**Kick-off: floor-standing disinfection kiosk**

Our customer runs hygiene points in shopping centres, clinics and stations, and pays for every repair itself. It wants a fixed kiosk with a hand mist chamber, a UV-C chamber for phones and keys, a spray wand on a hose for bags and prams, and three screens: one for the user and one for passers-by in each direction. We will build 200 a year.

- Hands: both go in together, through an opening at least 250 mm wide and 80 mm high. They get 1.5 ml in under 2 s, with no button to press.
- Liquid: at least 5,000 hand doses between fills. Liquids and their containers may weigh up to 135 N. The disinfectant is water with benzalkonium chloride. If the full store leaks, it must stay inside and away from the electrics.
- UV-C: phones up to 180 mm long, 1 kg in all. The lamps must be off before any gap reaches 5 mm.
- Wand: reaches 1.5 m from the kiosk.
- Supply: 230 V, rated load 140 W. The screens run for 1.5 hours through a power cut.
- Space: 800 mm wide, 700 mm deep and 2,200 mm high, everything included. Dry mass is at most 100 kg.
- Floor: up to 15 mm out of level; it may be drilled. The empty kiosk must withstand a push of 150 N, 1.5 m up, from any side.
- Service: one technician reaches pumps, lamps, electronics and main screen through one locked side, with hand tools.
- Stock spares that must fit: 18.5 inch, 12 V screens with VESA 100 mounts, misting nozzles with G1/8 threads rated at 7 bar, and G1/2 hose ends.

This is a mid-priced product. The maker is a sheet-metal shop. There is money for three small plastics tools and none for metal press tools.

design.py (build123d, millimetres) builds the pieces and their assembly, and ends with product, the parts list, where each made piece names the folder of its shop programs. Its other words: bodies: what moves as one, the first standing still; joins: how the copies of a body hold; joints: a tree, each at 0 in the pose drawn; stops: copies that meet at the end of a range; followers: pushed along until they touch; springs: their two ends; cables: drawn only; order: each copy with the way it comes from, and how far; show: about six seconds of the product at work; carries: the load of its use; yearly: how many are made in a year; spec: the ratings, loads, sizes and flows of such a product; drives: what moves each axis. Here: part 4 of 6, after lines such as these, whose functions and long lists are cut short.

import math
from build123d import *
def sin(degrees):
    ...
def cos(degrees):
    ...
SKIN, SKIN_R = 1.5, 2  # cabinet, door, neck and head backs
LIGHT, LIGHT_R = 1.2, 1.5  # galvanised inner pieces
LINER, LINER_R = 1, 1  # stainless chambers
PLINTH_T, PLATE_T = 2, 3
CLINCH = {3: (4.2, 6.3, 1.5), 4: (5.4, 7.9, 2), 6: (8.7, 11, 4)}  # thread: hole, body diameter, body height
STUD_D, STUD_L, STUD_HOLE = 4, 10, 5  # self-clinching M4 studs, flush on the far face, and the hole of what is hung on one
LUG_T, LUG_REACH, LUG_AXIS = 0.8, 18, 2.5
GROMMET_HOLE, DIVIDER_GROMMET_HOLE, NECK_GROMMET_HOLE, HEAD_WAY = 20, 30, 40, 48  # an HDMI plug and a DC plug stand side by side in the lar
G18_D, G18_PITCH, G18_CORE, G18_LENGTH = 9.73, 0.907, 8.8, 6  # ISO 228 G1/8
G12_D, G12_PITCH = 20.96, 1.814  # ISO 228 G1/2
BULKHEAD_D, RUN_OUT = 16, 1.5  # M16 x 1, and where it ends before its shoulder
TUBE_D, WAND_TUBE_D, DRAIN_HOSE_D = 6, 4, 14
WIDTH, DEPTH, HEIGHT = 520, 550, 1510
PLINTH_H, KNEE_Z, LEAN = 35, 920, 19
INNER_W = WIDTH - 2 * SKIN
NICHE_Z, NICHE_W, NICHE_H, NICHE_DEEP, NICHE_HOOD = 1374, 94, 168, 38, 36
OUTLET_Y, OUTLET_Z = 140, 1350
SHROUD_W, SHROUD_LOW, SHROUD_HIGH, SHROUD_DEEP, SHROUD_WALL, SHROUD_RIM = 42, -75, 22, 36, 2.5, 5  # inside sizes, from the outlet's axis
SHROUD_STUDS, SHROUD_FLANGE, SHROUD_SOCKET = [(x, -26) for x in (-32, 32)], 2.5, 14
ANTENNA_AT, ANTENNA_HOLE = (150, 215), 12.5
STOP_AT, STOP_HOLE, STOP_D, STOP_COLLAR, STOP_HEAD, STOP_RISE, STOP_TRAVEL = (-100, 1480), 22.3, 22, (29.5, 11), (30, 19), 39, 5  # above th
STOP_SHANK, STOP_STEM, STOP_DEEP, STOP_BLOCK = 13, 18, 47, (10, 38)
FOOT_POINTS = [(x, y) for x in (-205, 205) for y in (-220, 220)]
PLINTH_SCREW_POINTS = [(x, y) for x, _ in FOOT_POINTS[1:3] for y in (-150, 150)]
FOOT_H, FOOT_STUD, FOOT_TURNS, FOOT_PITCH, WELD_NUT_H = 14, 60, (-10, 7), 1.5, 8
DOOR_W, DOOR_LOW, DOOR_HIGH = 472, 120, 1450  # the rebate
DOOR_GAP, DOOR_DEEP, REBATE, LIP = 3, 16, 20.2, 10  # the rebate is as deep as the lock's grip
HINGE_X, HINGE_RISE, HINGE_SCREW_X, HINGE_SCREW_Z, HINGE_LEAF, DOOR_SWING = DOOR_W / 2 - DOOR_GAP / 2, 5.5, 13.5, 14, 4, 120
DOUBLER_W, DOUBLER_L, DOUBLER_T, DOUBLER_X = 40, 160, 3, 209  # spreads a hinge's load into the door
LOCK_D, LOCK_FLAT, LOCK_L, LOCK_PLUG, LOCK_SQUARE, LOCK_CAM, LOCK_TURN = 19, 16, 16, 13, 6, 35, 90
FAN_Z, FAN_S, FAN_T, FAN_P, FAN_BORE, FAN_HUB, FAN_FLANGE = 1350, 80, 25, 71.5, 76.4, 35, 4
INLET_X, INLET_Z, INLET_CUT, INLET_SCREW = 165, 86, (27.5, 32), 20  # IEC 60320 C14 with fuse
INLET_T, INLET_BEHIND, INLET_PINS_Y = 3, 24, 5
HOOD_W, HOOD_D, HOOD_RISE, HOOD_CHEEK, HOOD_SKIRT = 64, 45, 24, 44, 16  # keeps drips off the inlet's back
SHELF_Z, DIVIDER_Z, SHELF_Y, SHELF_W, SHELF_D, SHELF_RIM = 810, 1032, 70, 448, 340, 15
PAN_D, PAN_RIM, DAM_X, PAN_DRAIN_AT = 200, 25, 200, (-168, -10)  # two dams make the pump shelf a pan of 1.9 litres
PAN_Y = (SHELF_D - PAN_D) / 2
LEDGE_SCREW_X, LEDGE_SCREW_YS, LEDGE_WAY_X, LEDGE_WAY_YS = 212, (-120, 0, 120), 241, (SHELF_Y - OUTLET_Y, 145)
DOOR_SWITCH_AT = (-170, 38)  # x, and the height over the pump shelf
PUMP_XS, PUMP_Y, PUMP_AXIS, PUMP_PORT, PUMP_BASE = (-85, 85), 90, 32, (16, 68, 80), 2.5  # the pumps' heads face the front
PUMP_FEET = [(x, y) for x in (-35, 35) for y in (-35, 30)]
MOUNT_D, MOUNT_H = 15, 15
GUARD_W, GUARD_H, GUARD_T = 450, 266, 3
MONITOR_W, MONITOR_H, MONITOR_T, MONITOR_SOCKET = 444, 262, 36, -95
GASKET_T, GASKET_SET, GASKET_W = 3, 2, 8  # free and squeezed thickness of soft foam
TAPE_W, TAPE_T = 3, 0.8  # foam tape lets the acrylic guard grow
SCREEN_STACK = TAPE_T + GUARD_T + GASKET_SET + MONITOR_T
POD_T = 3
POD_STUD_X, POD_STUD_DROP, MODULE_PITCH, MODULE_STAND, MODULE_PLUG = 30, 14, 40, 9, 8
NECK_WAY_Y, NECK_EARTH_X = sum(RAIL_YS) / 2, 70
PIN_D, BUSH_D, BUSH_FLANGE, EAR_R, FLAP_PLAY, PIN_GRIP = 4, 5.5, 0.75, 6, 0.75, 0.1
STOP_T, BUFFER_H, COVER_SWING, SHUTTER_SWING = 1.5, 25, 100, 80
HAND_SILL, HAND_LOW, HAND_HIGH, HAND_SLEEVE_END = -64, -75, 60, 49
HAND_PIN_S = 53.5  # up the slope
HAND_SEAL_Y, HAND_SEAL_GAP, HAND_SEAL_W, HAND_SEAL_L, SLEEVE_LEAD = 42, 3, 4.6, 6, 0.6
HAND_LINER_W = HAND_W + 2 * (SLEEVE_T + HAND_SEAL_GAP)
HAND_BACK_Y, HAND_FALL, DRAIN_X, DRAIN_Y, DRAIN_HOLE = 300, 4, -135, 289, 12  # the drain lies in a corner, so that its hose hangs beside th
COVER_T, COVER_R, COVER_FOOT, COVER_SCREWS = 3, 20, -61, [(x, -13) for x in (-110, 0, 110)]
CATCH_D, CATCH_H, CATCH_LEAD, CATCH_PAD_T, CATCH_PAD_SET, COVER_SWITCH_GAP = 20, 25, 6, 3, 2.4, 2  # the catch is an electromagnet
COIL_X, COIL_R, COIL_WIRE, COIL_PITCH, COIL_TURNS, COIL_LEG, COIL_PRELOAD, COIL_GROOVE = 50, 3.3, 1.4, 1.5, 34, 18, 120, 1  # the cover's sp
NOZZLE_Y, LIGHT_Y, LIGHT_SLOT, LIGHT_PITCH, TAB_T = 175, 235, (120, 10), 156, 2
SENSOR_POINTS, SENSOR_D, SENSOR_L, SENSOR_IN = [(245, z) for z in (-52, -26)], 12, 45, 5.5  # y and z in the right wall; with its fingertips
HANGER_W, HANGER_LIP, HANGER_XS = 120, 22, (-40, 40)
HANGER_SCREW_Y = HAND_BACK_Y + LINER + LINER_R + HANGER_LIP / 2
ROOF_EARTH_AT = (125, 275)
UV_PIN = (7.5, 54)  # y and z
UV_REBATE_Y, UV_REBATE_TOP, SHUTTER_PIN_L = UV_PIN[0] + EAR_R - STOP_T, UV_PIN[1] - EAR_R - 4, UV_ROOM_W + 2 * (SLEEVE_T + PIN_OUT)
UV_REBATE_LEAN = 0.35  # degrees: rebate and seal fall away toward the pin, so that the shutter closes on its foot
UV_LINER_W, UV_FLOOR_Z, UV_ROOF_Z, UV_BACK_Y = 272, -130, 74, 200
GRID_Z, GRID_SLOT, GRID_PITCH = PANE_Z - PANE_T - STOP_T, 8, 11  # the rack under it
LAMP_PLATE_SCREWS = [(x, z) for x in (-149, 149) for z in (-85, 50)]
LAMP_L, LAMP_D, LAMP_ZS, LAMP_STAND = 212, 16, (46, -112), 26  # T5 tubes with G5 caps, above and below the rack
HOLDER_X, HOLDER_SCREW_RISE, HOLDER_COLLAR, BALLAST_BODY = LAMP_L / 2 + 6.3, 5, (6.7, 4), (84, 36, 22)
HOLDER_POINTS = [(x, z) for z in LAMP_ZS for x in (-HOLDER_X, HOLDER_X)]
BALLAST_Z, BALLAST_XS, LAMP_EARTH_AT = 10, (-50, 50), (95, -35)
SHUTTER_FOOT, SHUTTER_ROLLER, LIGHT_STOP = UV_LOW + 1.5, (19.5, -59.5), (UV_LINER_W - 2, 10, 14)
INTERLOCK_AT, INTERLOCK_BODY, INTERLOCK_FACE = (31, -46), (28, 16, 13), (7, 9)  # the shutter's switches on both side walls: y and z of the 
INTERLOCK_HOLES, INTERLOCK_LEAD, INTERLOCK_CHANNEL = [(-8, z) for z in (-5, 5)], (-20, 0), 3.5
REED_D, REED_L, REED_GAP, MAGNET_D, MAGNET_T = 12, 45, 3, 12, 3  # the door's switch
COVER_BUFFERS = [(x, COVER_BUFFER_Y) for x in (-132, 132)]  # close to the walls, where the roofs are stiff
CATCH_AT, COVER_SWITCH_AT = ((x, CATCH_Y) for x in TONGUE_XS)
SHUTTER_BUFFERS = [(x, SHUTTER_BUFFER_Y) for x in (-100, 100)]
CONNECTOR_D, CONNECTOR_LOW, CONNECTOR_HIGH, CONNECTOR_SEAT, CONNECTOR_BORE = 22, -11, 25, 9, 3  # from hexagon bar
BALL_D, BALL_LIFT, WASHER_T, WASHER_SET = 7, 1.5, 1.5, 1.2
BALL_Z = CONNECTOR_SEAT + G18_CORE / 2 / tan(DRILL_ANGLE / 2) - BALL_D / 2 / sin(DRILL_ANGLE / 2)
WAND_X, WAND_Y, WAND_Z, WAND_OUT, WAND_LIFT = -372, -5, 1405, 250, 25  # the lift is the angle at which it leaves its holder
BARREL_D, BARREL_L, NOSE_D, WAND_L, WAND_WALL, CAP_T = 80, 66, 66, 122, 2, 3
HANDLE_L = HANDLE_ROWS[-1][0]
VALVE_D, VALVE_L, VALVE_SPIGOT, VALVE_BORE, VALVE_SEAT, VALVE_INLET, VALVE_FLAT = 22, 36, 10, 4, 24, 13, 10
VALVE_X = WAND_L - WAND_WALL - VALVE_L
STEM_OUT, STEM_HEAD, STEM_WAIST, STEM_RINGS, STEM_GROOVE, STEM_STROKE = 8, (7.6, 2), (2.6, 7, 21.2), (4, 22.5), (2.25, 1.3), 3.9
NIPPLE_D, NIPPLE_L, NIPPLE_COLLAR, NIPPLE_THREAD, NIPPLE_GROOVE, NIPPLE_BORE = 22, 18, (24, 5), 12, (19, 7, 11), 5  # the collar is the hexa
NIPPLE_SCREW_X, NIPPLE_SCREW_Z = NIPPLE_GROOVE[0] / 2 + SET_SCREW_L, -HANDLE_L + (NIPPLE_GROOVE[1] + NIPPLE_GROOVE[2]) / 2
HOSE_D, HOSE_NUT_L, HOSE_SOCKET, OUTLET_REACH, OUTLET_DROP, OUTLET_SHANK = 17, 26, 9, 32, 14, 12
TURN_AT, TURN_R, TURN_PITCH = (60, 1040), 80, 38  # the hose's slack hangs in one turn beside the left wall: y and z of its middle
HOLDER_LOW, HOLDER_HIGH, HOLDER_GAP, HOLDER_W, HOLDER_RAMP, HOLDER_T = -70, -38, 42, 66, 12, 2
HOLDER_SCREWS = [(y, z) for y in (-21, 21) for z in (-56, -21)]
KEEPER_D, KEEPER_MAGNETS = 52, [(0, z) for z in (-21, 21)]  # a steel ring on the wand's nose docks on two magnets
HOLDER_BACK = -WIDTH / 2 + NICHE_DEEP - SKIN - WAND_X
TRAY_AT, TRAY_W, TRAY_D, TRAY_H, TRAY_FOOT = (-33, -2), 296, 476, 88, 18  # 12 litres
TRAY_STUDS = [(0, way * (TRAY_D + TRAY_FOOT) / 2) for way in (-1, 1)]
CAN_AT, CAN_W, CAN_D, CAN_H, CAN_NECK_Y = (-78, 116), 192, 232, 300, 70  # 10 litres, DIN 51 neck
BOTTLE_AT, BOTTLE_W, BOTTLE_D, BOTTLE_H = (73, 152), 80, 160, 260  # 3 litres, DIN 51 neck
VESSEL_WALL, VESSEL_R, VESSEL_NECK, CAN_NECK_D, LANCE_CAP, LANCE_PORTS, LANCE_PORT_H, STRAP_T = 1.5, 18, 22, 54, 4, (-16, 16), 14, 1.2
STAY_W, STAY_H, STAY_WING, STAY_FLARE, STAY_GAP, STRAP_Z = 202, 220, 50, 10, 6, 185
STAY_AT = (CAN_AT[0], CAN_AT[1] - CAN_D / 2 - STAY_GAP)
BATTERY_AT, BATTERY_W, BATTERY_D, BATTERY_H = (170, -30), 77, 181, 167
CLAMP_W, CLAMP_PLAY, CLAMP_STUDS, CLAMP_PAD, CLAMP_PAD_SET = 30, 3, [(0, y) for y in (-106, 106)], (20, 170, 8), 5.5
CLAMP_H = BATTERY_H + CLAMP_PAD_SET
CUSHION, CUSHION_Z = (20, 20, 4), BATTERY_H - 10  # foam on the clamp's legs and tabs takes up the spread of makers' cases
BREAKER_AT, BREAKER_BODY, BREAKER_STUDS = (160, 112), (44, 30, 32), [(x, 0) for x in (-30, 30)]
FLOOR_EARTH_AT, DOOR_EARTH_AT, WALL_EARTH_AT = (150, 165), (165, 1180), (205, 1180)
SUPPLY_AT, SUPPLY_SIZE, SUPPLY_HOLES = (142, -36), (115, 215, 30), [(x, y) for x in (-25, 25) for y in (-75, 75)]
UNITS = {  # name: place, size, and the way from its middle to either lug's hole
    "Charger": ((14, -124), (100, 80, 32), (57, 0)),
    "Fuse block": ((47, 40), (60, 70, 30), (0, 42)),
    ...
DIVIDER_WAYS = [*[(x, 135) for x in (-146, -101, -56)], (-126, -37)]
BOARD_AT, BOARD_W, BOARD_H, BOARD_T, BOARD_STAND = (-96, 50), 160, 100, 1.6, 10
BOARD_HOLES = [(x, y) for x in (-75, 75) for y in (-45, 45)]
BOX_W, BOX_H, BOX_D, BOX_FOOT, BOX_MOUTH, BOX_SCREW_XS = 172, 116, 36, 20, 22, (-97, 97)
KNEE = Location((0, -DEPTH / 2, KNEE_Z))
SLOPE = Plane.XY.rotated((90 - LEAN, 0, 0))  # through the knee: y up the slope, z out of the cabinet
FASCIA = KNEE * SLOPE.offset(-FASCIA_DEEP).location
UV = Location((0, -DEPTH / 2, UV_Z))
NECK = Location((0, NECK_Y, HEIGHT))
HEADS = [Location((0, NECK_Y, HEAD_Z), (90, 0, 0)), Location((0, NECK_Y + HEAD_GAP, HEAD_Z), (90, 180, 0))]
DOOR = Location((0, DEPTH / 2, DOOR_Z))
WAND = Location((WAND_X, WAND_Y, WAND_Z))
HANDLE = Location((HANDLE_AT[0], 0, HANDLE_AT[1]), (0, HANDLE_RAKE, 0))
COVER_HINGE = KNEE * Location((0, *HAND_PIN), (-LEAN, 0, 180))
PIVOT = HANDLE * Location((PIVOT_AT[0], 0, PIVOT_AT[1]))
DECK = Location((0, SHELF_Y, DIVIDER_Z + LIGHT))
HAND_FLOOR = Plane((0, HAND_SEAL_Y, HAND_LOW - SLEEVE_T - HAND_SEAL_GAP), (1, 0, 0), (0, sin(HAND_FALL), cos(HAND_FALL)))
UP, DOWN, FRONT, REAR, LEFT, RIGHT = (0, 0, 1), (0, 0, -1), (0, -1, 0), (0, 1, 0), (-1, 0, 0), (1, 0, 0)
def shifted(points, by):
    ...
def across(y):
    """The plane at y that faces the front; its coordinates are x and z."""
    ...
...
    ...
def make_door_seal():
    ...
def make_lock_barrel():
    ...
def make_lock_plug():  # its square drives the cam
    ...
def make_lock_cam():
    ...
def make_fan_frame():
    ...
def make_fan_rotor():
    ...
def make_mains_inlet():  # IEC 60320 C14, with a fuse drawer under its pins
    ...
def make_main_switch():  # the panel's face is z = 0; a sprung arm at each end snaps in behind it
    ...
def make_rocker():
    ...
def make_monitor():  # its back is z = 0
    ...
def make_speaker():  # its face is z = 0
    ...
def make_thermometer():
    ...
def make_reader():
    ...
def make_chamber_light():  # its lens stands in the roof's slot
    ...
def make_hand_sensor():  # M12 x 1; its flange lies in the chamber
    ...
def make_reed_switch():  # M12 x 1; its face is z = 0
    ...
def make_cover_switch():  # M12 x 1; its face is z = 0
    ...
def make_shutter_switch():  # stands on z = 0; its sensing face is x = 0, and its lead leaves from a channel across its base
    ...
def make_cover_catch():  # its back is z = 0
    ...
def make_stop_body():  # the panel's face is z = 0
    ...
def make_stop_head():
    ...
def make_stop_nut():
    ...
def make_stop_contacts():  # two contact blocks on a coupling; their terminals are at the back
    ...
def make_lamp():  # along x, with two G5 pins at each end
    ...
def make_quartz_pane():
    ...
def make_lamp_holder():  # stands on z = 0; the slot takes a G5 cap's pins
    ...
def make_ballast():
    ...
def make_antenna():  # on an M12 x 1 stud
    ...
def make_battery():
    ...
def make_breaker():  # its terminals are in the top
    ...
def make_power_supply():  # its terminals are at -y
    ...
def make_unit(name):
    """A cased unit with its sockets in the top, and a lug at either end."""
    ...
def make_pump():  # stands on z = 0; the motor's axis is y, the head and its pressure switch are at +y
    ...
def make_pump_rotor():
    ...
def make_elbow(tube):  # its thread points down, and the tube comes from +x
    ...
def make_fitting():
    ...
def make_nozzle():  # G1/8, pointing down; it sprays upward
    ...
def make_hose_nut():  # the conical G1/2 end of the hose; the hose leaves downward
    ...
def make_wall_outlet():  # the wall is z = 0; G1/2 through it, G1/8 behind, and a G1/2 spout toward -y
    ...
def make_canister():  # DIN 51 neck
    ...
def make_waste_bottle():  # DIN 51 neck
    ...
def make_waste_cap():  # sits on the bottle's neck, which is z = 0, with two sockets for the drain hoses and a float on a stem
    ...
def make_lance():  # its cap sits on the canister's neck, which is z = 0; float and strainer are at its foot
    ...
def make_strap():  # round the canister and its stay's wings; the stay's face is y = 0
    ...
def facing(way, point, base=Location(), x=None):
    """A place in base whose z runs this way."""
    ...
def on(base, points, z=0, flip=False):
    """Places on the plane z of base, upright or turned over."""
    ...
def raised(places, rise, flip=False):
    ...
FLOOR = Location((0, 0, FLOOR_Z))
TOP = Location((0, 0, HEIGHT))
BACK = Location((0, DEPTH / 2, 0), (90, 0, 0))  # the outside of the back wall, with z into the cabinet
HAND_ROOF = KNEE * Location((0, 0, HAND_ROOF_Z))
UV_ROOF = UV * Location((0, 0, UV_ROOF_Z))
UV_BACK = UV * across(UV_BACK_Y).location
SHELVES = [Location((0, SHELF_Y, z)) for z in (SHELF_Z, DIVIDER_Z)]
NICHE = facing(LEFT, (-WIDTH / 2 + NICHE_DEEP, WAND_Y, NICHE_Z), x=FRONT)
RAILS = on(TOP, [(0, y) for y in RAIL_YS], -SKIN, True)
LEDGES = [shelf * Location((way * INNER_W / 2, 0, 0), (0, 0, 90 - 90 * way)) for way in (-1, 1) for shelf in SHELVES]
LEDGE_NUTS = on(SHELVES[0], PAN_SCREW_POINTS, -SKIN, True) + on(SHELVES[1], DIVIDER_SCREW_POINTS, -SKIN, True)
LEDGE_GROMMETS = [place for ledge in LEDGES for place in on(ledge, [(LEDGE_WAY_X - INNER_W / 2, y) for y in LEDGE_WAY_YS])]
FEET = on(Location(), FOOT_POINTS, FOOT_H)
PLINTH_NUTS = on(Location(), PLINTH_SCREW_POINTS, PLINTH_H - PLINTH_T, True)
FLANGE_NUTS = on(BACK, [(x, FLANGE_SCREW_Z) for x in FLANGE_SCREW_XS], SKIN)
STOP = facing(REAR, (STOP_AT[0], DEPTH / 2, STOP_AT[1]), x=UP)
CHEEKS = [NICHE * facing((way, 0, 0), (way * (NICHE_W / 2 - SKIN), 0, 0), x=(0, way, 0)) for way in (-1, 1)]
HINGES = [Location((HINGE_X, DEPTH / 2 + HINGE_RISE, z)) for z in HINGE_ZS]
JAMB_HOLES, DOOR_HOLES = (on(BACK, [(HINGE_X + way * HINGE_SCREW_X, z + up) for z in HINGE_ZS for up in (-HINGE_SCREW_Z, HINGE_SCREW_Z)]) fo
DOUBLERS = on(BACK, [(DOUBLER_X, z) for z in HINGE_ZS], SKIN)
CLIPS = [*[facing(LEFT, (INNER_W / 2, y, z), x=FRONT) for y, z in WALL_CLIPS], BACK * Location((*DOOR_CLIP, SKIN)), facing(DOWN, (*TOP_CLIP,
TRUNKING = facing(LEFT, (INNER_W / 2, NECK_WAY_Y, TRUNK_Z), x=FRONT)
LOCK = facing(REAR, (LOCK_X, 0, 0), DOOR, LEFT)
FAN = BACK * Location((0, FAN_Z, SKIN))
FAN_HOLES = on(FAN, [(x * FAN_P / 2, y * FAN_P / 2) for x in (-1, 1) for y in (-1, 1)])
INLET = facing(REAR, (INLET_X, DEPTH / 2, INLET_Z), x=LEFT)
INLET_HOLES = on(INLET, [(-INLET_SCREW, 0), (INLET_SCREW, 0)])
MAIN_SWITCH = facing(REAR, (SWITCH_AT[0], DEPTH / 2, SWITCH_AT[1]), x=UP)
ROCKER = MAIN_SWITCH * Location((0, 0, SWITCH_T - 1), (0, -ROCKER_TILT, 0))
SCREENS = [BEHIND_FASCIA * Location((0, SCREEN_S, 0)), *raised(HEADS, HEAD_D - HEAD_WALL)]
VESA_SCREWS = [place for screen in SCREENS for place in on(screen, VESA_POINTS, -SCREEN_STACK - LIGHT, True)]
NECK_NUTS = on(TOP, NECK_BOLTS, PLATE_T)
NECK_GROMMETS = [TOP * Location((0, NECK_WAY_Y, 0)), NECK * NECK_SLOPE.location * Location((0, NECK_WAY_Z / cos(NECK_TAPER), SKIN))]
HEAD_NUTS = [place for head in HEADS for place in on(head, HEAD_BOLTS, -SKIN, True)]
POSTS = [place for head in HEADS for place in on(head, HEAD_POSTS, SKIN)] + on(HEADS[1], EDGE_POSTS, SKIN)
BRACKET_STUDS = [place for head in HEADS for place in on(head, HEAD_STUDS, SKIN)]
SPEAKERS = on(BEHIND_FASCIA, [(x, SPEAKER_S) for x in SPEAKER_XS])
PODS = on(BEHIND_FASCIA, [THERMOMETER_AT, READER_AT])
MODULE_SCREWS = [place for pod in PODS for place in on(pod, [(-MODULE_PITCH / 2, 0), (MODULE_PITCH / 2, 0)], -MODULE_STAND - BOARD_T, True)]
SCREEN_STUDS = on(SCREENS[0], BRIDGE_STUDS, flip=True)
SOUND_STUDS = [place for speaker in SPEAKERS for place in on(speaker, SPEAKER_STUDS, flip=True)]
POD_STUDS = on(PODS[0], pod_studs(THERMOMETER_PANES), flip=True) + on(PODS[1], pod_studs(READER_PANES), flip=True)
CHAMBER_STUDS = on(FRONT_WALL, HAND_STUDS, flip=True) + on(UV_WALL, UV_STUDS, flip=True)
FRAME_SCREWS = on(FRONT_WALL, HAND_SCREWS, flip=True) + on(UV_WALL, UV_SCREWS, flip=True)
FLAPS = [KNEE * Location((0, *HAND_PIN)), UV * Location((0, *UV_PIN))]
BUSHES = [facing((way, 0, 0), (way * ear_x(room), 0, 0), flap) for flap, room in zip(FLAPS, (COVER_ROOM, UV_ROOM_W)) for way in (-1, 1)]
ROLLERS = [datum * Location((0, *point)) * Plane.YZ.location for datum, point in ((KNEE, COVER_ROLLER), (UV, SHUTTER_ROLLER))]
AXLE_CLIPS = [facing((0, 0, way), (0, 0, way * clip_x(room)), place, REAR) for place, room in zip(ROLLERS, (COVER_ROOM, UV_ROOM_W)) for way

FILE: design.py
COVER_HOLES = on(KNEE * SLOPE.location, shifted(COVER_SCREWS, (0, HAND_PIN_S)))
SHUTTER_SEAT = UV * Location((0, UV_REBATE_Y, SHUTTER_FOOT), (UV_REBATE_LEAN, 0, 0)) * Location((0, 0, -SHUTTER_FOOT))
COVER_SPRING = FLAPS[0] * Location((COIL_X, 0, 0))
BUFFERS = on(HAND_ROOF, COVER_BUFFERS, flip=True) + on(UV_ROOF, SHUTTER_BUFFERS, flip=True)
CATCH, COVER_SWITCH = on(HAND_ROOF, [CATCH_AT, COVER_SWITCH_AT], flip=True)
CONNECTOR = HAND_ROOF * Location((0, NOZZLE_Y, -WASHER_SET))
LIGHT_SEAT = HAND_ROOF * Location((0, LIGHT_Y, LINER))
LIGHT_STUDS = on(HAND_ROOF, [(-LIGHT_PITCH / 2, LIGHT_Y), (LIGHT_PITCH / 2, LIGHT_Y)], LINER)
SENSORS = [facing(LEFT, (HAND_LINER_W / 2, *point), KNEE) for point in SENSOR_POINTS]
HANGER_NUTS = on(KNEE, [(x, HANGER_SCREW_Y) for x in HANGER_XS], DIVIDER_Z - KNEE_Z - LINER, True)
DRAINS = [KNEE * HAND_FLOOR.location * Location((DRAIN_X, DRAIN_Y - HAND_SEAL_Y, -LINER)), SHELVES[0] * Location(PAN_DRAIN_AT)]
INTERLOCKS = [facing((-way, 0, 0), (way * UV_LINER_W / 2, *INTERLOCK_AT), UV, REAR) for way in (-1, 1)]
GRID = UV * Location((0, (SKIN + UV_BACK_Y) / 2, GRID_Z))
LAMP_PLATE_NUTS = on(UV_BACK, LAMP_PLATE_SCREWS, LINER)
HOLDERS = on(UV_BACK, HOLDER_POINTS)
BALLAST_SCREWS = on(UV_BACK, [(x, BALLAST_Z) for x in BALLAST_XS], LINER)

# Wand
VALVE = WAND * Plane.YZ.offset(VALVE_X).location
WAND_ELBOW = facing(UP, (VALVE_X + VALVE_INLET, 0, VALVE_FLAT), WAND, LEFT)
NIPPLE = WAND * HANDLE * Location((0, 0, -HANDLE_L))
NIPPLE_SCREWS = [facing((way, 0, 0), (way * NIPPLE_SCREW_X, 0, NIPPLE_SCREW_Z), WAND * HANDLE) for way in (1, -1)]
OUTLET = facing(LEFT, (-WIDTH / 2, OUTLET_Y, OUTLET_Z), x=FRONT)
OUTLET_ELBOW = facing(RIGHT, (-WIDTH / 2 + OUTLET_SHANK, OUTLET_Y, OUTLET_Z), x=DOWN)
SHROUD_SEAT = facing(RIGHT, (-INNER_W / 2, OUTLET_Y, OUTLET_Z), x=REAR)
DUCT = Location((-LEDGE_WAY_X, OUTLET_Y, OUTLET_Z + SHROUD_LOW - SHROUD_WALL))
HOSE_NUTS = [NIPPLE * Location((0, 0, HOSE_SOCKET - NIPPLE_COLLAR[1] - NIPPLE_THREAD)), Location((-WIDTH / 2 - OUTLET_REACH, OUTLET_Y, OUTLET_Z - OUTLET_DROP - NIPPLE_THREAD + HOSE_SOCKET))]
HOLDER_NUTS = [facing(LEFT, (HOLDER_BACK - HOLDER_T, y, z), WAND) for y, z in HOLDER_SCREWS]
POT_MAGNETS = on(NICHE, shifted(KEEPER_MAGNETS, (0, WAND_Z - NICHE_Z)), SKIN)

# Shelves, tank bay and electronics
PUMPS = [SHELVES[0] * Location((x, PUMP_Y, LIGHT + MOUNT_H), (0, 0, 180)) for x in PUMP_XS]
MOUNTS = [place for pump in PUMPS for place in on(pump, PUMP_FEET, -MOUNT_H)]
DAMS = [facing((way, 0, 0), (way * DAM_X, PAN_Y, LIGHT), SHELVES[0], (0, way, 0)) for way in (-1, 1)]
DOOR_MAGNET = BACK * Location((DOOR_SWITCH_AT[0], SHELF_Z + DOOR_SWITCH_AT[1], SKIN))
REED_TAB = facing(REAR, (DOOR_SWITCH_AT[0], SHELF_D / 2, DOOR_SWITCH_AT[1]), SHELVES[0])
DIVIDER_GROMMETS = on(DECK, DIVIDER_WAYS)
SHELF_SCREWS = raised(LEDGE_NUTS, -SKIN - LIGHT, True) + raised(HANGER_NUTS, -LINER - LIGHT, True)
CANISTER = FLOOR * Location((*CAN_AT, LINER))
LANCE = CANISTER * Location((0, CAN_NECK_Y, CAN_H + VESSEL_NECK))
BOTTLE = FLOOR * Location((*BOTTLE_AT, LINER))
WASTE_CAP = BOTTLE * Location((0, 0, BOTTLE_H + VESSEL_NECK))
TRAY = FLOOR * Location((*TRAY_AT, 0))
STAY = FLOOR * Location((*STAY_AT, LINER))
BATTERY = FLOOR * Location((*BATTERY_AT, 0))
CUSHIONS = [facing((-x, -y, 0), (x * (BATTERY_W / 2 + CLAMP_PLAY), y * (BATTERY_D / 2 + CLAMP_PLAY), CUSHION_Z), BATTERY, UP) for x, y, _ in (LEFT, RIGHT, FRONT, REAR)]
BREAKER = FLOOR * Location((*BREAKER_AT, 0))
FLOOR_STUDS, ISOLATOR_STUDS = on(TRAY, TRAY_STUDS) + on(BATTERY, CLAMP_STUDS), on(BREAKER, BREAKER_STUDS)
UNIT_PLACES = {name: DECK * Location(point) for name, (point, _, _) in UNITS.items()}
SUPPLY = DECK * Location((*SUPPLY_AT, LIGHT), (0, 0, 180))
BOX = DECK * Location((*BOARD_AT, 0), (0, 0, 180))
BOARD = BOX * Location((0, 0, BOARD_STAND - LIGHT))
UNIT_NUTS = on(DECK, unit_screws(), -LIGHT, True)
UNIT_SCREWS = raised(UNIT_NUTS[:4], -2 * LIGHT, True) + raised(UNIT_NUTS[4:], -LIGHT - TAB_T, True)
BOX_HOLES = on(BOX, [(x, 0) for x in BOX_SCREW_XS])

# Earth lugs on floor, wall, neck, chambers and door; x is the way that the lead leaves
LUGS = [facing(UP, (*FLOOR_EARTH_AT, 0), FLOOR, REAR), facing(LEFT, (INNER_W / 2, *WALL_EARTH_AT), x=DOWN), facing(DOWN, (NECK_EARTH_X, NECK_WAY_Y, 0), TOP, RIGHT),
        facing(UP, (*ROOF_EARTH_AT, LINER), HAND_ROOF, REAR), facing(REAR, (LAMP_EARTH_AT[0], UV_BACK_Y + LINER, LAMP_EARTH_AT[1]), UV, RIGHT),
        facing(FRONT, (DOOR_EARTH_AT[0], DEPTH / 2 - SKIN, DOOR_EARTH_AT[1]), x=DOWN)]


if __name__ == "__main__":
    rail, ledge, foot, pump, pump_rotor, pump_mount = make_top_rail(), make_ledge(), make_foot(), make_pump(), make_pump_rotor(), make_pump_mount()
    head_shell, head_back, head_post, head_bracket = make_head_shell(), make_head_back(), make_head_post(), make_head_bracket()
    guard, gasket, monitor, speaker, lamp_holder = make_screen_guard(), make_screen_gasket(), make_monitor(), make_speaker(), make_lamp_holder()
    frame_leaf, door_leaf, bush, buffer, nozzle, stem_ring = make_hinge_frame_leaf(), make_hinge_door_leaf(), make_bush(), make_buffer(), make_nozzle(), make_stem_ring()
    stud, combi_nut, lug, standoff, hose_nut, elbow = make_stud(), make_combi_nut(), make_earth_lug(), make_standoff(), make_hose_nut(), make_elbow(TUBE_D)
    clinch = {thread: make_clinch_nut(thread) for thread in CLINCH}
    insert, tape, doubler, clip, set_screw = make_insert(), make_guard_tape(), make_hinge_doubler(), make_cable_clip(), make_set_screw()
    screw = {size: make_button_screw(*size) for size in ((3, 5), (3, 6), (3, 8), (4, 5), (4, 6), (4, 8), (4, 10), (6, 10), (6, 12))}
    sunk = {size: make_countersunk_screw(*size) for size in ((3, 8), (4, 10), (4, 12))}
    shell_screw, module_screw = make_tapping_screw(4.2, 13), make_tapping_screw(2.9, 9.5)
    nut_m3, nut_m4, lock_nut, weld_nut, nut_m12, nut_m16 = make_nut(3, 5.5, 2.4), make_nut(4, 7, 3.2), make_nut(10, 16, 5), make_weld_nut(), make_nut(12, 17, 4), make_nut(BULKHEAD_D, 19, 2.5)
    grommet, divider_grommet, neck_grommet = make_grommet(GROMMET_HOLE), make_grommet(DIVIDER_GROMMET_HOLE), make_grommet(NECK_GROMMET_HOLE)
    cheek, tray_end, spacer, e_clip, pot_magnet, cushion = make_niche_cheek(), make_tray_end(), make_spacer(), make_e_clip(), make_pot_magnet(), make_battery_cushion()
    sensor, sensor_washer, shutter_switch, lamp, drain_stub, dam = make_hand_sensor(), make_sensor_washer(), make_shutter_switch(), make_lamp(), make_drain_stub(), make_shelf_dam()

    assembly = Compound(children=[
        # Welded cabinet
        FLOOR * Location((0, 0, -SKIN)) * make_floor(),  # Floor-1
        KNEE * make_front_panel(),  # Front panel-1
        FASCIA * make_fascia(),  # Fascia-1
        Location((-WIDTH / 2, 0, 0)) * make_left_side(),  # Left side-1
        Location((WIDTH / 2, 0, 0)) * make_right_side(),  # Right side-1
        Location((0, DEPTH / 2, DOOR_LOW)) * make_rear_sill(),  # Rear sill-1
        Location((INLET_X, DEPTH / 2 - SKIN - HOOD_D / 2, INLET_Z + HOOD_RISE), (0, 180, 0)) * make_inlet_hood(),  # Inlet hood-1
        Location((0, DEPTH / 2, DOOR_HIGH), (0, 180, 0)) * make_rear_header(),  # Rear header-1
        NICHE * make_niche(),  # Niche-1
        *[place * cheek for place in CHEEKS],  # Niche cheek
        Location((-WIDTH / 2, TURN_AT[0], TURN_AT[1] + TURN_R - HOSE_D / 2 - 3.5)) * make_hose_hook(),  # Hose hook-1
        *[place * rail for place in RAILS],  # Top rail
        *[place * ledge for place in LEDGES],  # Ledge
        *[place * clinch[4] for place in LEDGE_NUTS],  # Ledge nut
        *[place * grommet for place in LEDGE_GROMMETS],  # Ledge grommet
        *[place * clinch[4] for place in raised(JAMB_HOLES, SKIN)],  # Jamb nut
        *[place * stud for place in raised(SCREEN_STUDS + SOUND_STUDS + POD_STUDS, -SKIN)],  # Fascia stud
        *[place * stud for place in raised(CHAMBER_STUDS, -SKIN)],  # Chamber stud
        *[place * stud for place in raised(FLOOR_STUDS + ISOLATOR_STUDS, -SKIN)],  # Floor stud
        *[place * Location((0, 0, -sheet)) * stud for place, sheet in zip(LUGS, (SKIN, SKIN, PLATE_T, LINER, LINER, SKIN))],  # Earth stud
        *[place * lug for place in LUGS],  # Earth lug
        *[place * combi_nut for place in raised(LUGS, LUG_T)],  # Earth nut
        *[place * clip for place in CLIPS],  # Cable clip
        TRUNKING * make_trunking(),  # Trunking-1
        INLET * make_mains_inlet(),  # Mains inlet-1
        MAIN_SWITCH * make_main_switch(),  # Main switch-1
        ROCKER * make_rocker(),  # Main switch rocker-1
        *[place * clinch[3] for place in raised(INLET_HOLES, -SKIN, True)],  # Inlet nut
        *[place * sunk[3, 8] for place in raised(INLET_HOLES, INLET_T)],  # Inlet screw
        TOP * Location((*ANTENNA_AT, 0)) * make_antenna(),  # Antenna-1
        facing(DOWN, (*ANTENNA_AT, -SKIN), TOP) * nut_m12,  # Antenna nut-1
        STOP * make_stop_body(),  # Stop button-1
        STOP * make_stop_head(),  # Stop button head-1
        facing(DOWN, (0, 0, -SKIN), STOP) * make_stop_nut(),  # Stop button nut-1
        STOP * make_stop_contacts(),  # Stop button contacts-1

        # Plinth
        Location((0, 0, PLINTH_H), (0, 180, 0)) * make_plinth(),  # Plinth-1
        *[place * clinch[6] for place in PLINTH_NUTS],  # Plinth nut
        *[place * clinch[6] for place in FLANGE_NUTS],  # Flange nut
        *[place * screw[6, 10] for place in on(FLOOR, PLINTH_SCREW_POINTS)],  # Plinth screw
        *[place * weld_nut for place in raised(FEET, PLINTH_H - PLINTH_T - FOOT_H, True)],  # Foot weld nut
        *[place * foot for place in FEET],  # Levelling foot
        *[place * lock_nut for place in on(FLOOR, FOOT_POINTS)],  # Foot lock nut
        Location((0, DEPTH / 2, 0)) * make_fixing_flange(),  # Fixing flange-1
        *[place * screw[6, 12] for place in raised(FLANGE_NUTS, -SKIN - PLATE_T, True)],  # Flange screw

        # Service door
        DOOR * make_door(),  # Door-1
        DOOR * Location((0, -SKIN, 0), (0, 0, 180)) * make_door_stiffener(),  # Door stiffener-1
        facing(REAR, (0, SKIN - REBATE, 0), DOOR, LEFT) * make_door_seal(),  # Door seal-1
        *[place * doubler for place in DOUBLERS],  # Hinge doubler
        *[place * clinch[4] for place in raised(DOOR_HOLES, SKIN + DOUBLER_T)],  # Door nut
        *[place * frame_leaf for place in HINGES],  # Hinge frame leaf
        *[place * door_leaf for place in HINGES],  # Hinge door leaf
        *[place * sunk[4, 10] for place in raised(JAMB_HOLES, -HINGE_LEAF, True)],  # Hinge screw
        *[place * sunk[4, 12] for place in raised(DOOR_HOLES, -HINGE_LEAF, True)],  # Door screw
        LOCK * make_lock_barrel(),  # Lock barrel-1
        LOCK * make_lock_plug(),  # Lock plug-1
        facing(DOWN, (0, 0, -SKIN), LOCK) * make_nut(LOCK_D, 22, 3),  # Lock nut-1
        LOCK * make_lock_cam(),  # Lock cam-1
        facing(DOWN, (0, 0, -LOCK_L - 2.2), LOCK) * screw[4, 5],  # Cam screw-1
        FAN * make_fan_frame(),  # Fan frame-1
        FAN * make_fan_rotor(),  # Fan rotor-1
        *[place * screw[4, 10] for place in raised(FAN_HOLES, -SKIN, True)],  # Fan screw
        *[place * nut_m4 for place in raised(FAN_HOLES, FAN_FLANGE)],  # Fan nut

        # Neck, heads and screens
        NECK * make_neck_front(),  # Neck front-1
        NECK * make_neck_back(),  # Neck back-1
        NECK * make_neck_foot(),  # Neck foot-1
        HEADS[1] * Location((0, 0, 0), (0, 180, 0)) * make_head_arm(),  # Head arm-1
        *[place * clinch[6] for place in NECK_NUTS + HEAD_NUTS],  # Neck nut
        *[place * screw[6, 12] for place in raised(NECK_NUTS, -PLATE_T - 2 * SKIN, True)],  # Neck screw
        *[place * neck_grommet for place in NECK_GROMMETS],  # Neck grommet
        *[place * head_back for place in HEADS],  # Head back
        *[place * neck_grommet for head in HEADS for place in on(head, [(0, MONITOR_SOCKET)], SKIN)],  # Head grommet
        *[place * screw[6, 10] for place in raised(HEAD_NUTS, -2 * SKIN, True)],  # Head screw
        *[place * stud for place in raised(BRACKET_STUDS, -SKIN)],  # Head stud
        *[place * head_bracket for place in raised(HEADS, SKIN)],  # Head bracket
        *[place * combi_nut for place in raised(BRACKET_STUDS, LIGHT)],  # Bracket nut
        *[place * head_shell for place in HEADS],  # Head shell
        *[place * head_post for place in POSTS],  # Head post
        *[place * shell_screw for place in raised(POSTS, -SKIN, True)],  # Shell screw
        *[place * tape for place in raised(SCREENS, -TAPE_T)],  # Guard tape
        *[place * guard for place in raised(SCREENS, -TAPE_T - GUARD_T)],  # Screen guard
        *[place * gasket for place in raised(SCREENS, -TAPE_T - GUARD_T - GASKET_T)],  # Screen gasket
        *[place * monitor for place in raised(SCREENS, -SCREEN_STACK)],  # Screen
        *[place * screw[4, 8] for place in VESA_SCREWS],  # Screen screw
        SCREENS[0] * Location((0, 0, 0), (0, 180, 0)) * make_screen_bridge(),  # Screen bridge-1
        *[place * combi_nut for place in raised(SCREEN_STUDS, LIGHT) + raised(SOUND_STUDS, TAB_T) + raised(POD_STUDS, POD_T)],  # Fascia nut
        *[place * speaker for place in SPEAKERS],  # Speaker
        PODS[0] * make_thermometer_pod(),  # Thermometer pod-1
        PODS[1] * make_reader_pod(),  # Reader pod-1
        PODS[0] * Location((0, 0, -MODULE_STAND)) * make_thermometer(),  # Thermometer-1
        PODS[1] * Location((0, 0, -MODULE_STAND)) * make_reader(),  # QR reader-1
        *[place * module_screw for place in MODULE_SCREWS],  # Module screw

        # Hand chamber
        KNEE * make_hand_chamber(),  # Hand chamber-1
        KNEE * across(HAND_BACK_Y + LINER).location * Location((0, hand_floor_z(HAND_BACK_Y) - LINER, 0)) * make_hand_back(),  # Hand chamber back-1
        HAND_ROOF * make_hand_roof(),  # Hand chamber roof-1
        *[place * drain_stub for place in DRAINS],  # Drain stub
        *[place * clinch[4] for place in HANGER_NUTS],  # Hanger nut
        KNEE * across(HAND_SEAL_Y).location * Location((0, (HAND_LOW + HAND_HIGH) / 2, 0)) * make_chamber_seal(),  # Chamber seal-1
        KNEE * make_hand_frame(),  # Hand frame-1
        COVER_HINGE * make_cover_hinge(),  # Cover hinge-1
        ROLLERS[0] * make_cover_roller(),  # Cover roller-1
        ROLLERS[0] * make_cover_axle(),  # Cover axle-1
        *[place * spacer for place in raised(BUSHES[:2], BUSH_FLANGE + FLAP_PLAY)],  # Cover spacer
        KNEE * make_hand_cover(),  # Hand cover-1
        COVER_SPRING * make_cover_spring(),  # Cover spring-1
        *[place * clinch[3] for place in raised(COVER_HOLES, -LINER, True)],  # Cover nut
        *[place * screw[3, 6] for place in raised(COVER_HOLES, COVER_T)],  # Cover screw
        FLAPS[0] * Plane.YZ.location * make_cover_pin(),  # Cover pin-1
        KNEE * Plane.XZ.location * Location((0, (HAND_LOW + HAND_SILL) / 2, COVER_T)) * make_cover_stop(),  # Cover stop-1
        CONNECTOR * make_nozzle_connector(),  # Nozzle connector-1
        CONNECTOR * make_connector_washer(),  # Connector washer-1
        CONNECTOR * Location((0, 0, WASHER_SET + LINER)) * nut_m16,  # Connector nut-1
        CONNECTOR * Location((0, 0, CONNECTOR_HIGH)) * elbow,  # Connector elbow-1
        CONNECTOR * Location((0, 0, BALL_Z)) * make_ball(),  # Anti-drip ball-1
        CONNECTOR * Location((0, 0, CONNECTOR_LOW + G18_LENGTH)) * make_ball_spring(),  # Ball spring-1
        facing(DOWN, (0, 0, CONNECTOR_LOW), CONNECTOR) * nozzle,  # Hand nozzle-1
        LIGHT_SEAT * make_light_gasket(),  # Light gasket-1
        LIGHT_SEAT * Location((0, 0, WASHER_SET)) * make_chamber_light(),  # Chamber light-1
        *[place * stud for place in raised(LIGHT_STUDS, -LINER)],  # Light stud
        *[place * combi_nut for place in raised(LIGHT_STUDS, WASHER_SET + TAB_T)],  # Light nut
        *[place * sensor_washer for place in [*SENSORS, COVER_SWITCH]],  # Sensor washer
        *[place * sensor for place in raised(SENSORS, WASHER_SET)],  # Hand sensor
        *[place * nut_m12 for place in raised([*SENSORS, COVER_SWITCH], -LINER, True) + raised([COVER_SWITCH], WASHER_SET)],  # Sensor nut

        COVER_SWITCH * Location((0, 0, CATCH_PAD_SET + CATCH_H - COVER_SWITCH_GAP)) * make_cover_switch(),  # Cover switch-1
        CATCH * make_catch_pad(),  # Catch pad-1
        CATCH * Location((0, 0, CATCH_PAD_SET)) * make_cover_catch(),  # Cover catch-1
        facing(DOWN, (0, 0, -LINER), CATCH) * screw[4, 8],  # Catch screw-1

        # Both chambers
        *[place * combi_nut for place in raised(CHAMBER_STUDS, LINER)],  # Chamber nut
        *[place * insert for place in raised(FRAME_SCREWS, -SKIN)],  # Frame insert
        *[place * screw[3, 5] for place in FRAME_SCREWS],  # Frame screw
        *[place * bush for place in BUSHES],  # Flap bush
        *[place * buffer for place in BUFFERS],  # Flap buffer
        *[place * combi_nut for place in raised(BUFFERS, -LINER, True)],  # Buffer nut
        *[place * e_clip for place in AXLE_CLIPS],  # Axle clip

        # UV chamber
        UV * make_uv_chamber(),  # UV chamber-1
        UV_ROOF * make_uv_roof(),  # UV chamber roof-1
        UV * make_uv_frame(),  # UV frame-1
        FLAPS[1] * make_uv_shutter(),  # UV shutter-1
        FLAPS[1] * Plane.YZ.location * make_shutter_pin(),  # Shutter pin-1
        SHUTTER_SEAT * across(STOP_T).location * make_shutter_seal(),  # Shutter seal-1
        ROLLERS[1] * make_shutter_roller(),  # Shutter roller-1
        ROLLERS[1] * make_shutter_axle(),  # Shutter axle-1
        UV_ROOF * Location((0, UV_PIN[0] + EAR_R + LINER, 0)) * make_light_stop(),  # Light stop-1
        *[place * shutter_switch for place in INTERLOCKS],  # Shutter switch
        *[place * screw[3, 6] for switch in INTERLOCKS for place in on(switch, INTERLOCK_HOLES, -LINER, True)],  # Switch screw
        GRID * Location((0, 0, 0), (0, 180, 0)) * make_uv_rack(),  # UV rack-1
        GRID * make_pane_bed(),  # Pane bed-1
        GRID * Location((0, 0, STOP_T)) * make_quartz_pane(),  # Quartz pane-1
        UV_BACK * Location((0, 0, -LINER)) * make_lamp_plate(),  # Lamp plate-1
        *[place * clinch[4] for place in LAMP_PLATE_NUTS],  # Lamp plate nut
        *[place * screw[4, 6] for place in raised(LAMP_PLATE_NUTS, -2 * LINER, True)],  # Lamp plate screw
        *[place * lamp_holder for place in HOLDERS],  # Lamp holder
        *[place * screw[3, 6] for holder in HOLDERS for place in on(holder, [(0, HOLDER_SCREW_RISE)], -LINER, True)],  # Lamp holder screw
        *[UV * Location((0, UV_BACK_Y - LAMP_STAND, z)) * lamp for z in LAMP_ZS],  # UV lamp
        UV * Location((0, UV_BACK_Y, 0)) * make_lamp_guard(),  # Lamp guard-1
        UV_BACK * Location((0, BALLAST_Z, -LINER), (0, 180, 0)) * make_ballast(),  # Lamp ballast-1
        *[place * screw[3, 8] for place in BALLAST_SCREWS],  # Ballast screw
        *[place * nut_m3 for place in raised(BALLAST_SCREWS, -2 * LINER - TAB_T, True)],  # Ballast nut

        # Wand
        WAND * make_wand_barrel(),  # Wand barrel-1
        WAND * Plane.YZ.location * make_wand_cap(),  # Wand cap-1
        WAND * HANDLE * make_wand_handle(),  # Wand handle-1
        WAND * PIVOT * make_trigger(),  # Trigger-1
        WAND * PIVOT * Plane.XZ.location * make_spring_pin(),  # Trigger pin-1
        VALVE * make_valve_body(),  # Valve body-1
        VALVE * make_valve_stem(),  # Valve stem-1
        *[VALVE * Location((0, 0, z)) * stem_ring for z in STEM_RINGS],  # Stem ring
        VALVE * Location((0, 0, VALVE_SEAT + STEM_HEAD[1])) * make_stem_spring(),  # Stem spring-1
        VALVE * Location((0, 0, VALVE_L + VALVE_SPIGOT)) * nozzle,  # Wand nozzle-1
        VALVE * Location((0, 0, VALVE_L + WAND_WALL)) * make_wand_keeper(),  # Wand keeper-1
        VALVE * Location((0, 0, VALVE_L + WAND_WALL + SKIN)) * nut_m16,  # Valve nut-1
        WAND_ELBOW * make_elbow(WAND_TUBE_D),  # Valve elbow-1
        NIPPLE * make_hose_nipple(),  # Hose nipple-1
        NIPPLE * Location((0, 0, NIPPLE_L)) * make_fitting(),  # Nipple fitting-1
        *[place * insert for place in NIPPLE_SCREWS],  # Nipple insert
        *[place * set_screw for place in NIPPLE_SCREWS],  # Nipple screw
        *[place * hose_nut for place in HOSE_NUTS],  # Hose nut
        OUTLET * make_wall_outlet(),  # Wall outlet-1
        facing(DOWN, (0, 0, -SKIN), OUTLET) * make_nut(G12_D, 27, 5),  # Outlet nut-1
        OUTLET_ELBOW * elbow,  # Outlet elbow-1
        SHROUD_SEAT * make_shroud_gasket(),  # Shroud gasket-1
        SHROUD_SEAT * Location((0, 0, WASHER_SET)) * make_outlet_shroud(),  # Outlet shroud-1
        *[place * stud for place in on(SHROUD_SEAT, SHROUD_STUDS, -SKIN)],  # Shroud stud
        *[place * combi_nut for place in on(SHROUD_SEAT, SHROUD_STUDS, WASHER_SET + SHROUD_FLANGE)],  # Shroud nut
        DUCT * make_tube_duct(),  # Tube duct-1
        WAND * make_wand_holder(),  # Wand holder-1
        *[place * clinch[4] for place in HOLDER_NUTS],  # Holder nut
        *[place * screw[4, 6] for place in raised(HOLDER_NUTS, -HOLDER_T - SKIN, True)],  # Holder screw
        *[place * pot_magnet for place in POT_MAGNETS],  # Pot magnet
        *[place * combi_nut for place in raised(POT_MAGNETS, -SKIN, True)],  # Magnet nut

        # Pumps and tank bay; the pumps' mounts and the screws of the pumps and their shelf are fitted with a sealing thread lock, which isn't drawn
        SHELVES[0] * make_pump_shelf(),  # Pump shelf-1
        *[place * dam for place in DAMS],  # Shelf dam
        *[place * screw[4, 8] for place in SHELF_SCREWS],  # Shelf screw
        DOOR_MAGNET * make_magnet(),  # Door magnet-1
        facing(DOWN, (0, 0, MAGNET_T + REED_GAP), DOOR_MAGNET) * make_reed_switch(),  # Reed switch-1
        *[place * nut_m12 for place in [REED_TAB, *raised([REED_TAB], -LIGHT, True)]],  # Reed nut
        *[place * clinch[4] for place in raised(MOUNTS, -LIGHT, True)],  # Mount nut
        *[place * pump_mount for place in MOUNTS],  # Pump mount
        *[place * pump for place in PUMPS],  # Pump
        *[facing(REAR, (0, 0, PUMP_AXIS), place) * pump_rotor for place in PUMPS],  # Pump rotor
        *[place * screw[4, 6] for place in raised(MOUNTS, MOUNT_H + PUMP_BASE)],  # Pump screw
        TRAY * make_spill_tray(),  # Spill tray-1
        *[TRAY * Location((0, way * (TRAY_D / 2 - LINER), 0), (0, 0, 90 - 90 * way)) * tray_end for way in (-1, 1)],  # Tray end
        STAY * make_canister_stay(),  # Canister stay-1
        CANISTER * make_canister(),  # Canister-1
        LANCE * make_lance(),  # Suction lance-1
        STAY * Location((0, 0, STRAP_Z)) * make_strap(),  # Canister strap-1
        BOTTLE * make_waste_bottle(),  # Waste bottle-1
        WASTE_CAP * make_waste_cap(),  # Waste cap-1
        BATTERY * make_battery(),  # Battery-1
        BREAKER * make_breaker(),  # Battery breaker-1
        BATTERY * make_battery_clamp(),  # Battery clamp-1
        BATTERY * Location((0, 0, CLAMP_H)) * make_battery_pad(),  # Battery pad-1
        *[place * cushion for place in CUSHIONS],  # Battery cushion
        *[place * combi_nut for place in raised(FLOOR_STUDS[:2], LINER) + raised(FLOOR_STUDS[2:], LIGHT) + raised(ISOLATOR_STUDS, TAB_T)],  # Floor nut

        # Electronics
        SHELVES[1] * make_divider(),  # Divider-1
        *[place * divider_grommet for place in DIVIDER_GROMMETS],  # Loom grommet
        SUPPLY * make_power_supply(),  # Power supply-1
        SUPPLY * Location((0, 0, -LIGHT)) * make_supply_carrier(),  # Supply carrier-1
        *[place * screw[4, 5] for place in on(SUPPLY, SUPPLY_HOLES, -LIGHT, True)],  # Supply screw
        UNIT_PLACES["Charger"] * make_unit("Charger"),  # Charger-1
        UNIT_PLACES["Fuse block"] * make_unit("Fuse block"),  # Fuse block-1
        UNIT_PLACES["Media player"] * make_unit("Media player"),  # Media player-1
        UNIT_PLACES["Modem"] * make_unit("Modem"),  # Modem-1
        UNIT_PLACES["Use counter"] * make_unit("Use counter"),  # Use counter-1
        UNIT_PLACES["Earth bar"] * make_unit("Earth bar"),  # Earth bar-1
        *[place * clinch[4] for place in UNIT_NUTS],  # Unit nut
        *[place * screw[4, 6] for place in UNIT_SCREWS],  # Unit screw
        *[place * standoff for place in on(BOX, BOARD_HOLES, -LIGHT)],  # Board standoff
        BOARD * make_control_board(),  # Control board-1
        *[place * screw[3, 6] for place in on(BOARD, BOARD_HOLES, BOARD_T)],  # Board screw
        BOX * make_control_box(),  # Control box-1
        *[place * clinch[4] for place in raised(BOX_HOLES, -LIGHT, True)],  # Box nut
        *[place * screw[4, 6] for place in raised(BOX_HOLES, LIGHT)],  # Box screw
    ])


# ---------------------------------------------------------------- Product

WHITE, BLACK, GREY = "#f4ecee paint", "#1b1b1d paint", "#a9adb0 plastic"


def made(material, finish, *names):
    return {name: {"folder": name.lower().replace(" ", "_"), "material": material, "finish": finish} for name in names}


def standard(size, *names):
    return {name: {"bought": size} for name in names}


def sold(title, material, finish, grams, *names, **words):
    return {name: {"bought": title, "material": material, "finish": finish, "grams": grams, **words} for name in names}


def thread(male, diameter, pitch, start, end, at=(0, 0)):
    return {"male": male, "d": diameter, "pitch": pitch, "from": [*at, start], "to": [*at, end]}


def copies(name, first, last=None):
    """Copies first to last, or the first so many."""
    return [f"{name}-{k}" for k in (range(first, last + 1) if last else range(1, first + 1))]


def joined(kind, piece, *others):
    return [[piece, other, kind] for other in others]


def put(names, way=None, travel=15, **words):
    step = {"put": [names] if isinstance(names, str) else names, **words}
    return step if way is None else {**step, "from": list(way), "travel": travel}


def by_door(names, *moves, **words):
    """Comes in through the door's opening."""
    return put(names, path=route(*moves, (REAR, DEPTH + 10)), **words)


def group(name, *steps):
    return {"group": name, "steps": list(steps)}


def at(place, point=(0, 0, 0)):
    return [round(value, 3) for value in (place * Location(point)).position]


def heading(place, way=UP):
    return [round(value, 5) for value in (place * Location(way)).position - place.position]


def route(*moves):
    """Straight moves out of a piece's place, each a way and a length."""
    return [[round(value * length, 3) for value in way] for way, length in moves]


INWARD, WAND_WAY, ALONG_HANDLE = heading(FASCIA, DOWN), (-cos(WAND_LIFT), 0, sin(WAND_LIFT)), heading(HANDLE)
OUTWARD, DOWN_HANDLE, UP_SLOPE, DOWN_SLOPE = heading(FASCIA), heading(HANDLE, DOWN), heading(FASCIA, REAR), heading(FASCIA, FRONT)

PIECES = {
    **made("steel DC01", WHITE, "Floor", "Front panel", "Fascia", "Left side", "Right side", "Rear sill", "Inlet hood", "Rear header", "Niche", "Niche cheek", "Top rail", "Ledge",
           "Neck front", "Neck back", "Neck foot", "Head arm", "Head back"),
    **made("aluminium 5052-H32", WHITE, "Door", "Door stiffener", "Hinge doubler"),
    **made("mild steel S235", BLACK, "Plinth", "Fixing flange"),
    **made("mild steel S235", WHITE, "Hose hook"),
    **made("galvanised steel DX51D", "zinc steel", "Head bracket", "Screen bridge", "Divider", "Battery clamp", "Supply carrier", "Control box"),
    **made("stainless steel 304", "stainless steel", "Hand chamber", "Hand chamber back", "Hand chamber roof", "Drain stub", "Cover axle", "Cover pin", "Nozzle connector", "Ball spring", "UV chamber", "UV chamber roof",
           "UV rack", "Shutter pin", "Shutter axle", "Lamp plate", "Lamp guard", "Valve body", "Valve stem", "Stem spring", "Hose nipple", "Pump shelf", "Shelf dam", "Spill tray", "Tray end", "Canister stay"),
    **made("stainless steel 430", "stainless steel", "Cover hinge", "Wand keeper"),
    **made("acetal (POM)", "#1b1b1d plastic", "Cover roller", "Shutter roller"),
    **made("PVC", GREY, "Tube duct"),
    **made("stainless steel 304", "#393d3e paint", "UV shutter"),
    **made("stainless spring steel 301", "stainless steel", "Cover spring"),
    **made("ABS", "#f4ecee plastic", "Head shell", "Head post"),
    **made("acrylic", "#17181a plastic", "Screen guard"),
    **made("acrylic", "#55595a plastic", "Hand cover"),
    **made("ASA", "#1b1b1d plastic", "Hand frame", "UV frame"),
    **made("steel DC01", "#a9adb0 paint", "Wand holder"),
    **made("PA12", "#f4ecee plastic", "Thermometer pod", "Reader pod", "Wand barrel"),
    **made("PA12", GREY, "Wand cap", "Wand handle", "Trigger", "Outlet shroud"),
    **made("foam", "black foam", "Screen gasket", "Chamber seal"),
    **made("rubber EPDM", "black rubber", "Cover stop", "Connector washer", "Light gasket", "Shutter seal", "Shroud gasket", "Catch pad", "Pane bed"),
    **made("FR4", "green", "Control board"),

    **standard("CLINCH M3", "Inlet nut"),
    **standard("CLINCH M4", "Ledge nut", "Jamb nut", "Door nut", "Box nut", "Holder nut", "Unit nut"),
    **{name: {"bought": size, "material": "stainless steel 420"} for name, size in (  # hardened, so that they bite into stainless sheet
        ("Cover nut", "CLINCH M3"), ("Hanger nut", "CLINCH M4"), ("Lamp plate nut", "CLINCH M4"), ("Mount nut", "CLINCH M4"), ("Earth stud", "STUD M4x10"), ("Light stud", "STUD M4x10"))},
    **standard("CLINCH M6", "Plinth nut", "Flange nut", "Neck nut"),
    **standard("STUD M4x10", "Floor stud"),
    **{name: {"bought": "STUD M4x10", "finish": WHITE} for name in ("Fascia stud", "Chamber stud", "Head stud", "Shroud stud")},  # their heads are coated with the sheet
    **standard("ISO7380 M3x5", "Frame screw"),
    **standard("ISO7380 M3x6", "Cover screw", "Lamp holder screw", "Board screw", "Switch screw"),
    **standard("ISO7380 M3x8", "Ballast screw"),
    **standard("ISO7380 M4x5", "Supply screw", "Cam screw"),
    **standard("ISO7380 M4x6", "Lamp plate screw", "Pump screw", "Box screw", "Holder screw", "Unit screw"),
    **standard("ISO7380 M4x8", "Screen screw", "Shelf screw", "Catch screw"),
    **standard("ISO7380 M4x10", "Fan screw"),
    **standard("ISO7380 M6x10", "Plinth screw", "Head screw"),
    **standard("ISO7380 M6x12", "Flange screw", "Neck screw"),
    **standard("ISO10642 M3x8", "Inlet screw"),
    **standard("ISO10642 M4x10", "Hinge screw"),
    **standard("ISO10642 M4x12", "Door screw"),
    **standard("TAPPING 4.2x13", "Shell screw"),
    **standard("TAPPING 2.9x9.5", "Module screw"),
    **standard("ISO4026 M3x6", "Nipple screw"),
    **standard("ISO4032 M3", "Ballast nut"),
    **standard("ISO4032 M4", "Fan nut"),
    **standard("ISO4035 M10", "Foot lock nut"),
    **standard("INSERT M3x4", "Frame insert", "Nipple insert"),
    **standard("STANDOFF M3x10", "Board standoff"),
    "Axle clip": {"bought": "DIN6799 3.2", "material": "stainless steel 420"},
    "Anti-drip ball": {"bought": "BALL 7", "material": "stainless steel 316"},
    "Stem ring": {"bought": "ORING 2.2x1", "material": "rubber EPDM"},

    **sold("combi nut M4 with captive spring washer, class 8, zinc plated", "steel, class 8", "zinc steel", 1.3, "Earth nut", "Bracket nut", "Fascia nut", "Light nut", "Chamber nut", "Buffer nut", "Floor nut",
           "Magnet nut", "Shroud nut", threads=[thread(False, 4, 0.7, 1, 4.2)]),
    **sold("hexagon weld nut M10, DIN 929", "mild steel S235", BLACK, 10, "Foot weld nut", threads=[thread(False, 10, FOOT_PITCH, 0, WELD_NUT_H)]),
    **sold("thin panel nut M12x1, hexagon 17, 4 thick, brass", "brass", "nickel", 5, "Antenna nut", "Sensor nut", "Reed nut", threads=[thread(False, 12, 1, 0, 4)]),
    **sold("thin panel nut M16x1, hexagon 19, 2.5 thick, brass", "brass", "nickel", 2.4, "Connector nut", "Valve nut", threads=[thread(False, BULKHEAD_D, 1, 0, 2.5)]),
    **sold("back nut G1/2, hexagon 27, brass", "brass", "nickel", 12, "Outlet nut", threads=[thread(False, G12_D, G12_PITCH, 0, 5)]),
    **sold("slotted spring pin ISO 8752 3 x 40, heavy duty, 6.32 kN", "spring steel", "oiled spring steel", 1.3, "Trigger pin", flexible=True),
    **sold("insulated earth lug M4 for 1.5 mm2, crimped", "copper, tinned", "tin", 0.8, "Earth lug"),
    **sold("rubber grommet for a 20 mm hole, 20 x 15, 1.5 mm panel", "rubber", "black rubber", 1.9, "Ledge grommet", flexible=True),
    **sold("rubber grommet for a 30 mm hole, 30 x 23, 1.5 mm panel", "rubber", "black rubber", 3.2, "Loom grommet", flexible=True),
    **sold("rubber grommet for a 40 mm hole, 40 x 31, 1.5 mm panel", "rubber", "black rubber", 5, "Neck grommet", "Head grommet", flexible=True),
    **sold("flanged plain bush 4 x 5.5 x 4, flange 9.5, plastic", "filled pa6 with solid lubricant", "dark grey plastic", 0.12, "Flap bush"),
    **sold("nylon spacer 4.3 x 9 x 2", "PA6", "white plastic", 0.1, "Cover spacer"),
    **sold("bump stop 15 x 25 with M4 stud", "EPDM on a stainless steel stud", "black rubber", 7, "Flap buffer", threads=[thread(True, 4, 0.7, 0, -STUD_L)]),
    **sold("deep pot magnet 12 x 25 with M4 stud, neodymium in a sealed stainless case, 40 N", "stainless steel 316", "stainless steel", 22, "Pot magnet", threads=[thread(True, 4, 0.7, 0, -STUD_L)]),
    **sold("rubber buffer mount 15 x 15 M4, stud 10 mm and tapped hole", "zinc steel plates bonded to natural rubber", "black", 7.6, "Pump mount",
           threads=[thread(True, 4, 0.7, 0, -STUD_L), thread(False, 4, 0.7, MOUNT_H, MOUNT_H - 4)]),
    **sold("levelling foot M10 x 60, base 50, rigid, with hexagon socket, 350 kg", "zinc steel", "black", 75, "Levelling foot", threads=[thread(True, 10, FOOT_PITCH, 0, FOOT_STUD)]),
    **sold("surface hinge 40 x 40, countersunk M4, stops at 120 degrees", "zinc die-cast", "chrome", 26, "Hinge frame leaf", "Hinge door leaf"),
    **sold("self-adhesive closed-cell EPDM foam strip 8 x 4", "foam", "black foam", 15, "Door seal"),
    **sold("self-adhesive closed-cell EPDM foam strip 20 x 8", "foam", "black foam", 3, "Battery pad"),
    **sold("self-adhesive closed-cell EPDM foam strip 20 x 4", "foam", "black foam", 0.2, "Battery cushion"),
    **sold("self-adhesive closed-cell EPDM foam strip 10 x 14", "foam", "black foam", 5, "Light stop"),
    **sold("EPDM sealing washer 12 x 17 x 1.5", "rubber EPDM", "black rubber", 0.2, "Sensor washer"),
    **sold("self-adhesive cable clip 19 x 19, for leads to 8", "PA6", "white plastic", 1.5, "Cable clip"),
    **sold("self-adhesive mini trunking 40 x 16 with clip-on lid", "PVC", "white plastic", 50, "Trunking"),
    **sold("double-sided acrylic foam tape 3 x 0.8", "foam", "black foam", 2.5, "Guard tape"),
    **sold(LOCK_NAME := "keyed cam lock for a 19 mm hole with two flats, cranked cam 35 with ramps", "zinc die-cast", "chrome", 17.6, "Lock barrel", threads=[thread(True, LOCK_D, 1, 0, -LOCK_L)]),
    **sold(LOCK_NAME, "zinc die-cast", "chrome", 14, "Lock plug", threads=[thread(False, 4, 0.7, -LOCK_L - 2.2, 3.8 - LOCK_L)]),
    **sold(LOCK_NAME, "zinc steel", "zinc steel", 10, "Lock cam"),
    **sold(LOCK_NAME, "zinc steel", "zinc steel", 3.2, "Lock nut", threads=[thread(False, LOCK_D, 1, 0, 3)]),
    **sold(FAN_NAME := "axial fan with brushless motor, 12 V 2.2 W, 80 x 80 x 25, 64 m3/h", "pbt, glass-filled", "black plastic", 43.5, "Fan frame"),
    **sold(FAN_NAME, "pbt, glass-filled, on a steel ring magnet", "dark grey plastic", 30, "Fan rotor"),
    **sold("mains inlet C14 with 3.15 A time-lag fuse, 250 V, insulated terminals", "pa6", "black plastic", 18, "Mains inlet"),
    **sold(SWITCH_NAME := "snap-in rocker switch for a 30 x 22 cut-out, on-off, 12 V DC 30 A", "pa6", "black plastic", 14, "Main switch"),
    **sold(SWITCH_NAME, "pc", "red plastic", 2.5, "Main switch rocker"),
    **sold(STOP_NAME := "latching mushroom stop button for a 22 mm hole, head 30, twist to release, two NC contacts", "pa6", "yellow plastic", 14, "Stop button", threads=[thread(True, STOP_D, 1.5, -0.5, -STOP_SHANK)]),
    **sold(STOP_NAME, "pa6", "red plastic", 9, "Stop button head"),
    **sold(STOP_NAME, "pa6", "grey plastic", 4, "Stop button nut", threads=[thread(False, STOP_D, 1.5, 0, 6)]),
    **sold(STOP_NAME, "pa6", "grey plastic", 28, "Stop button contacts"),
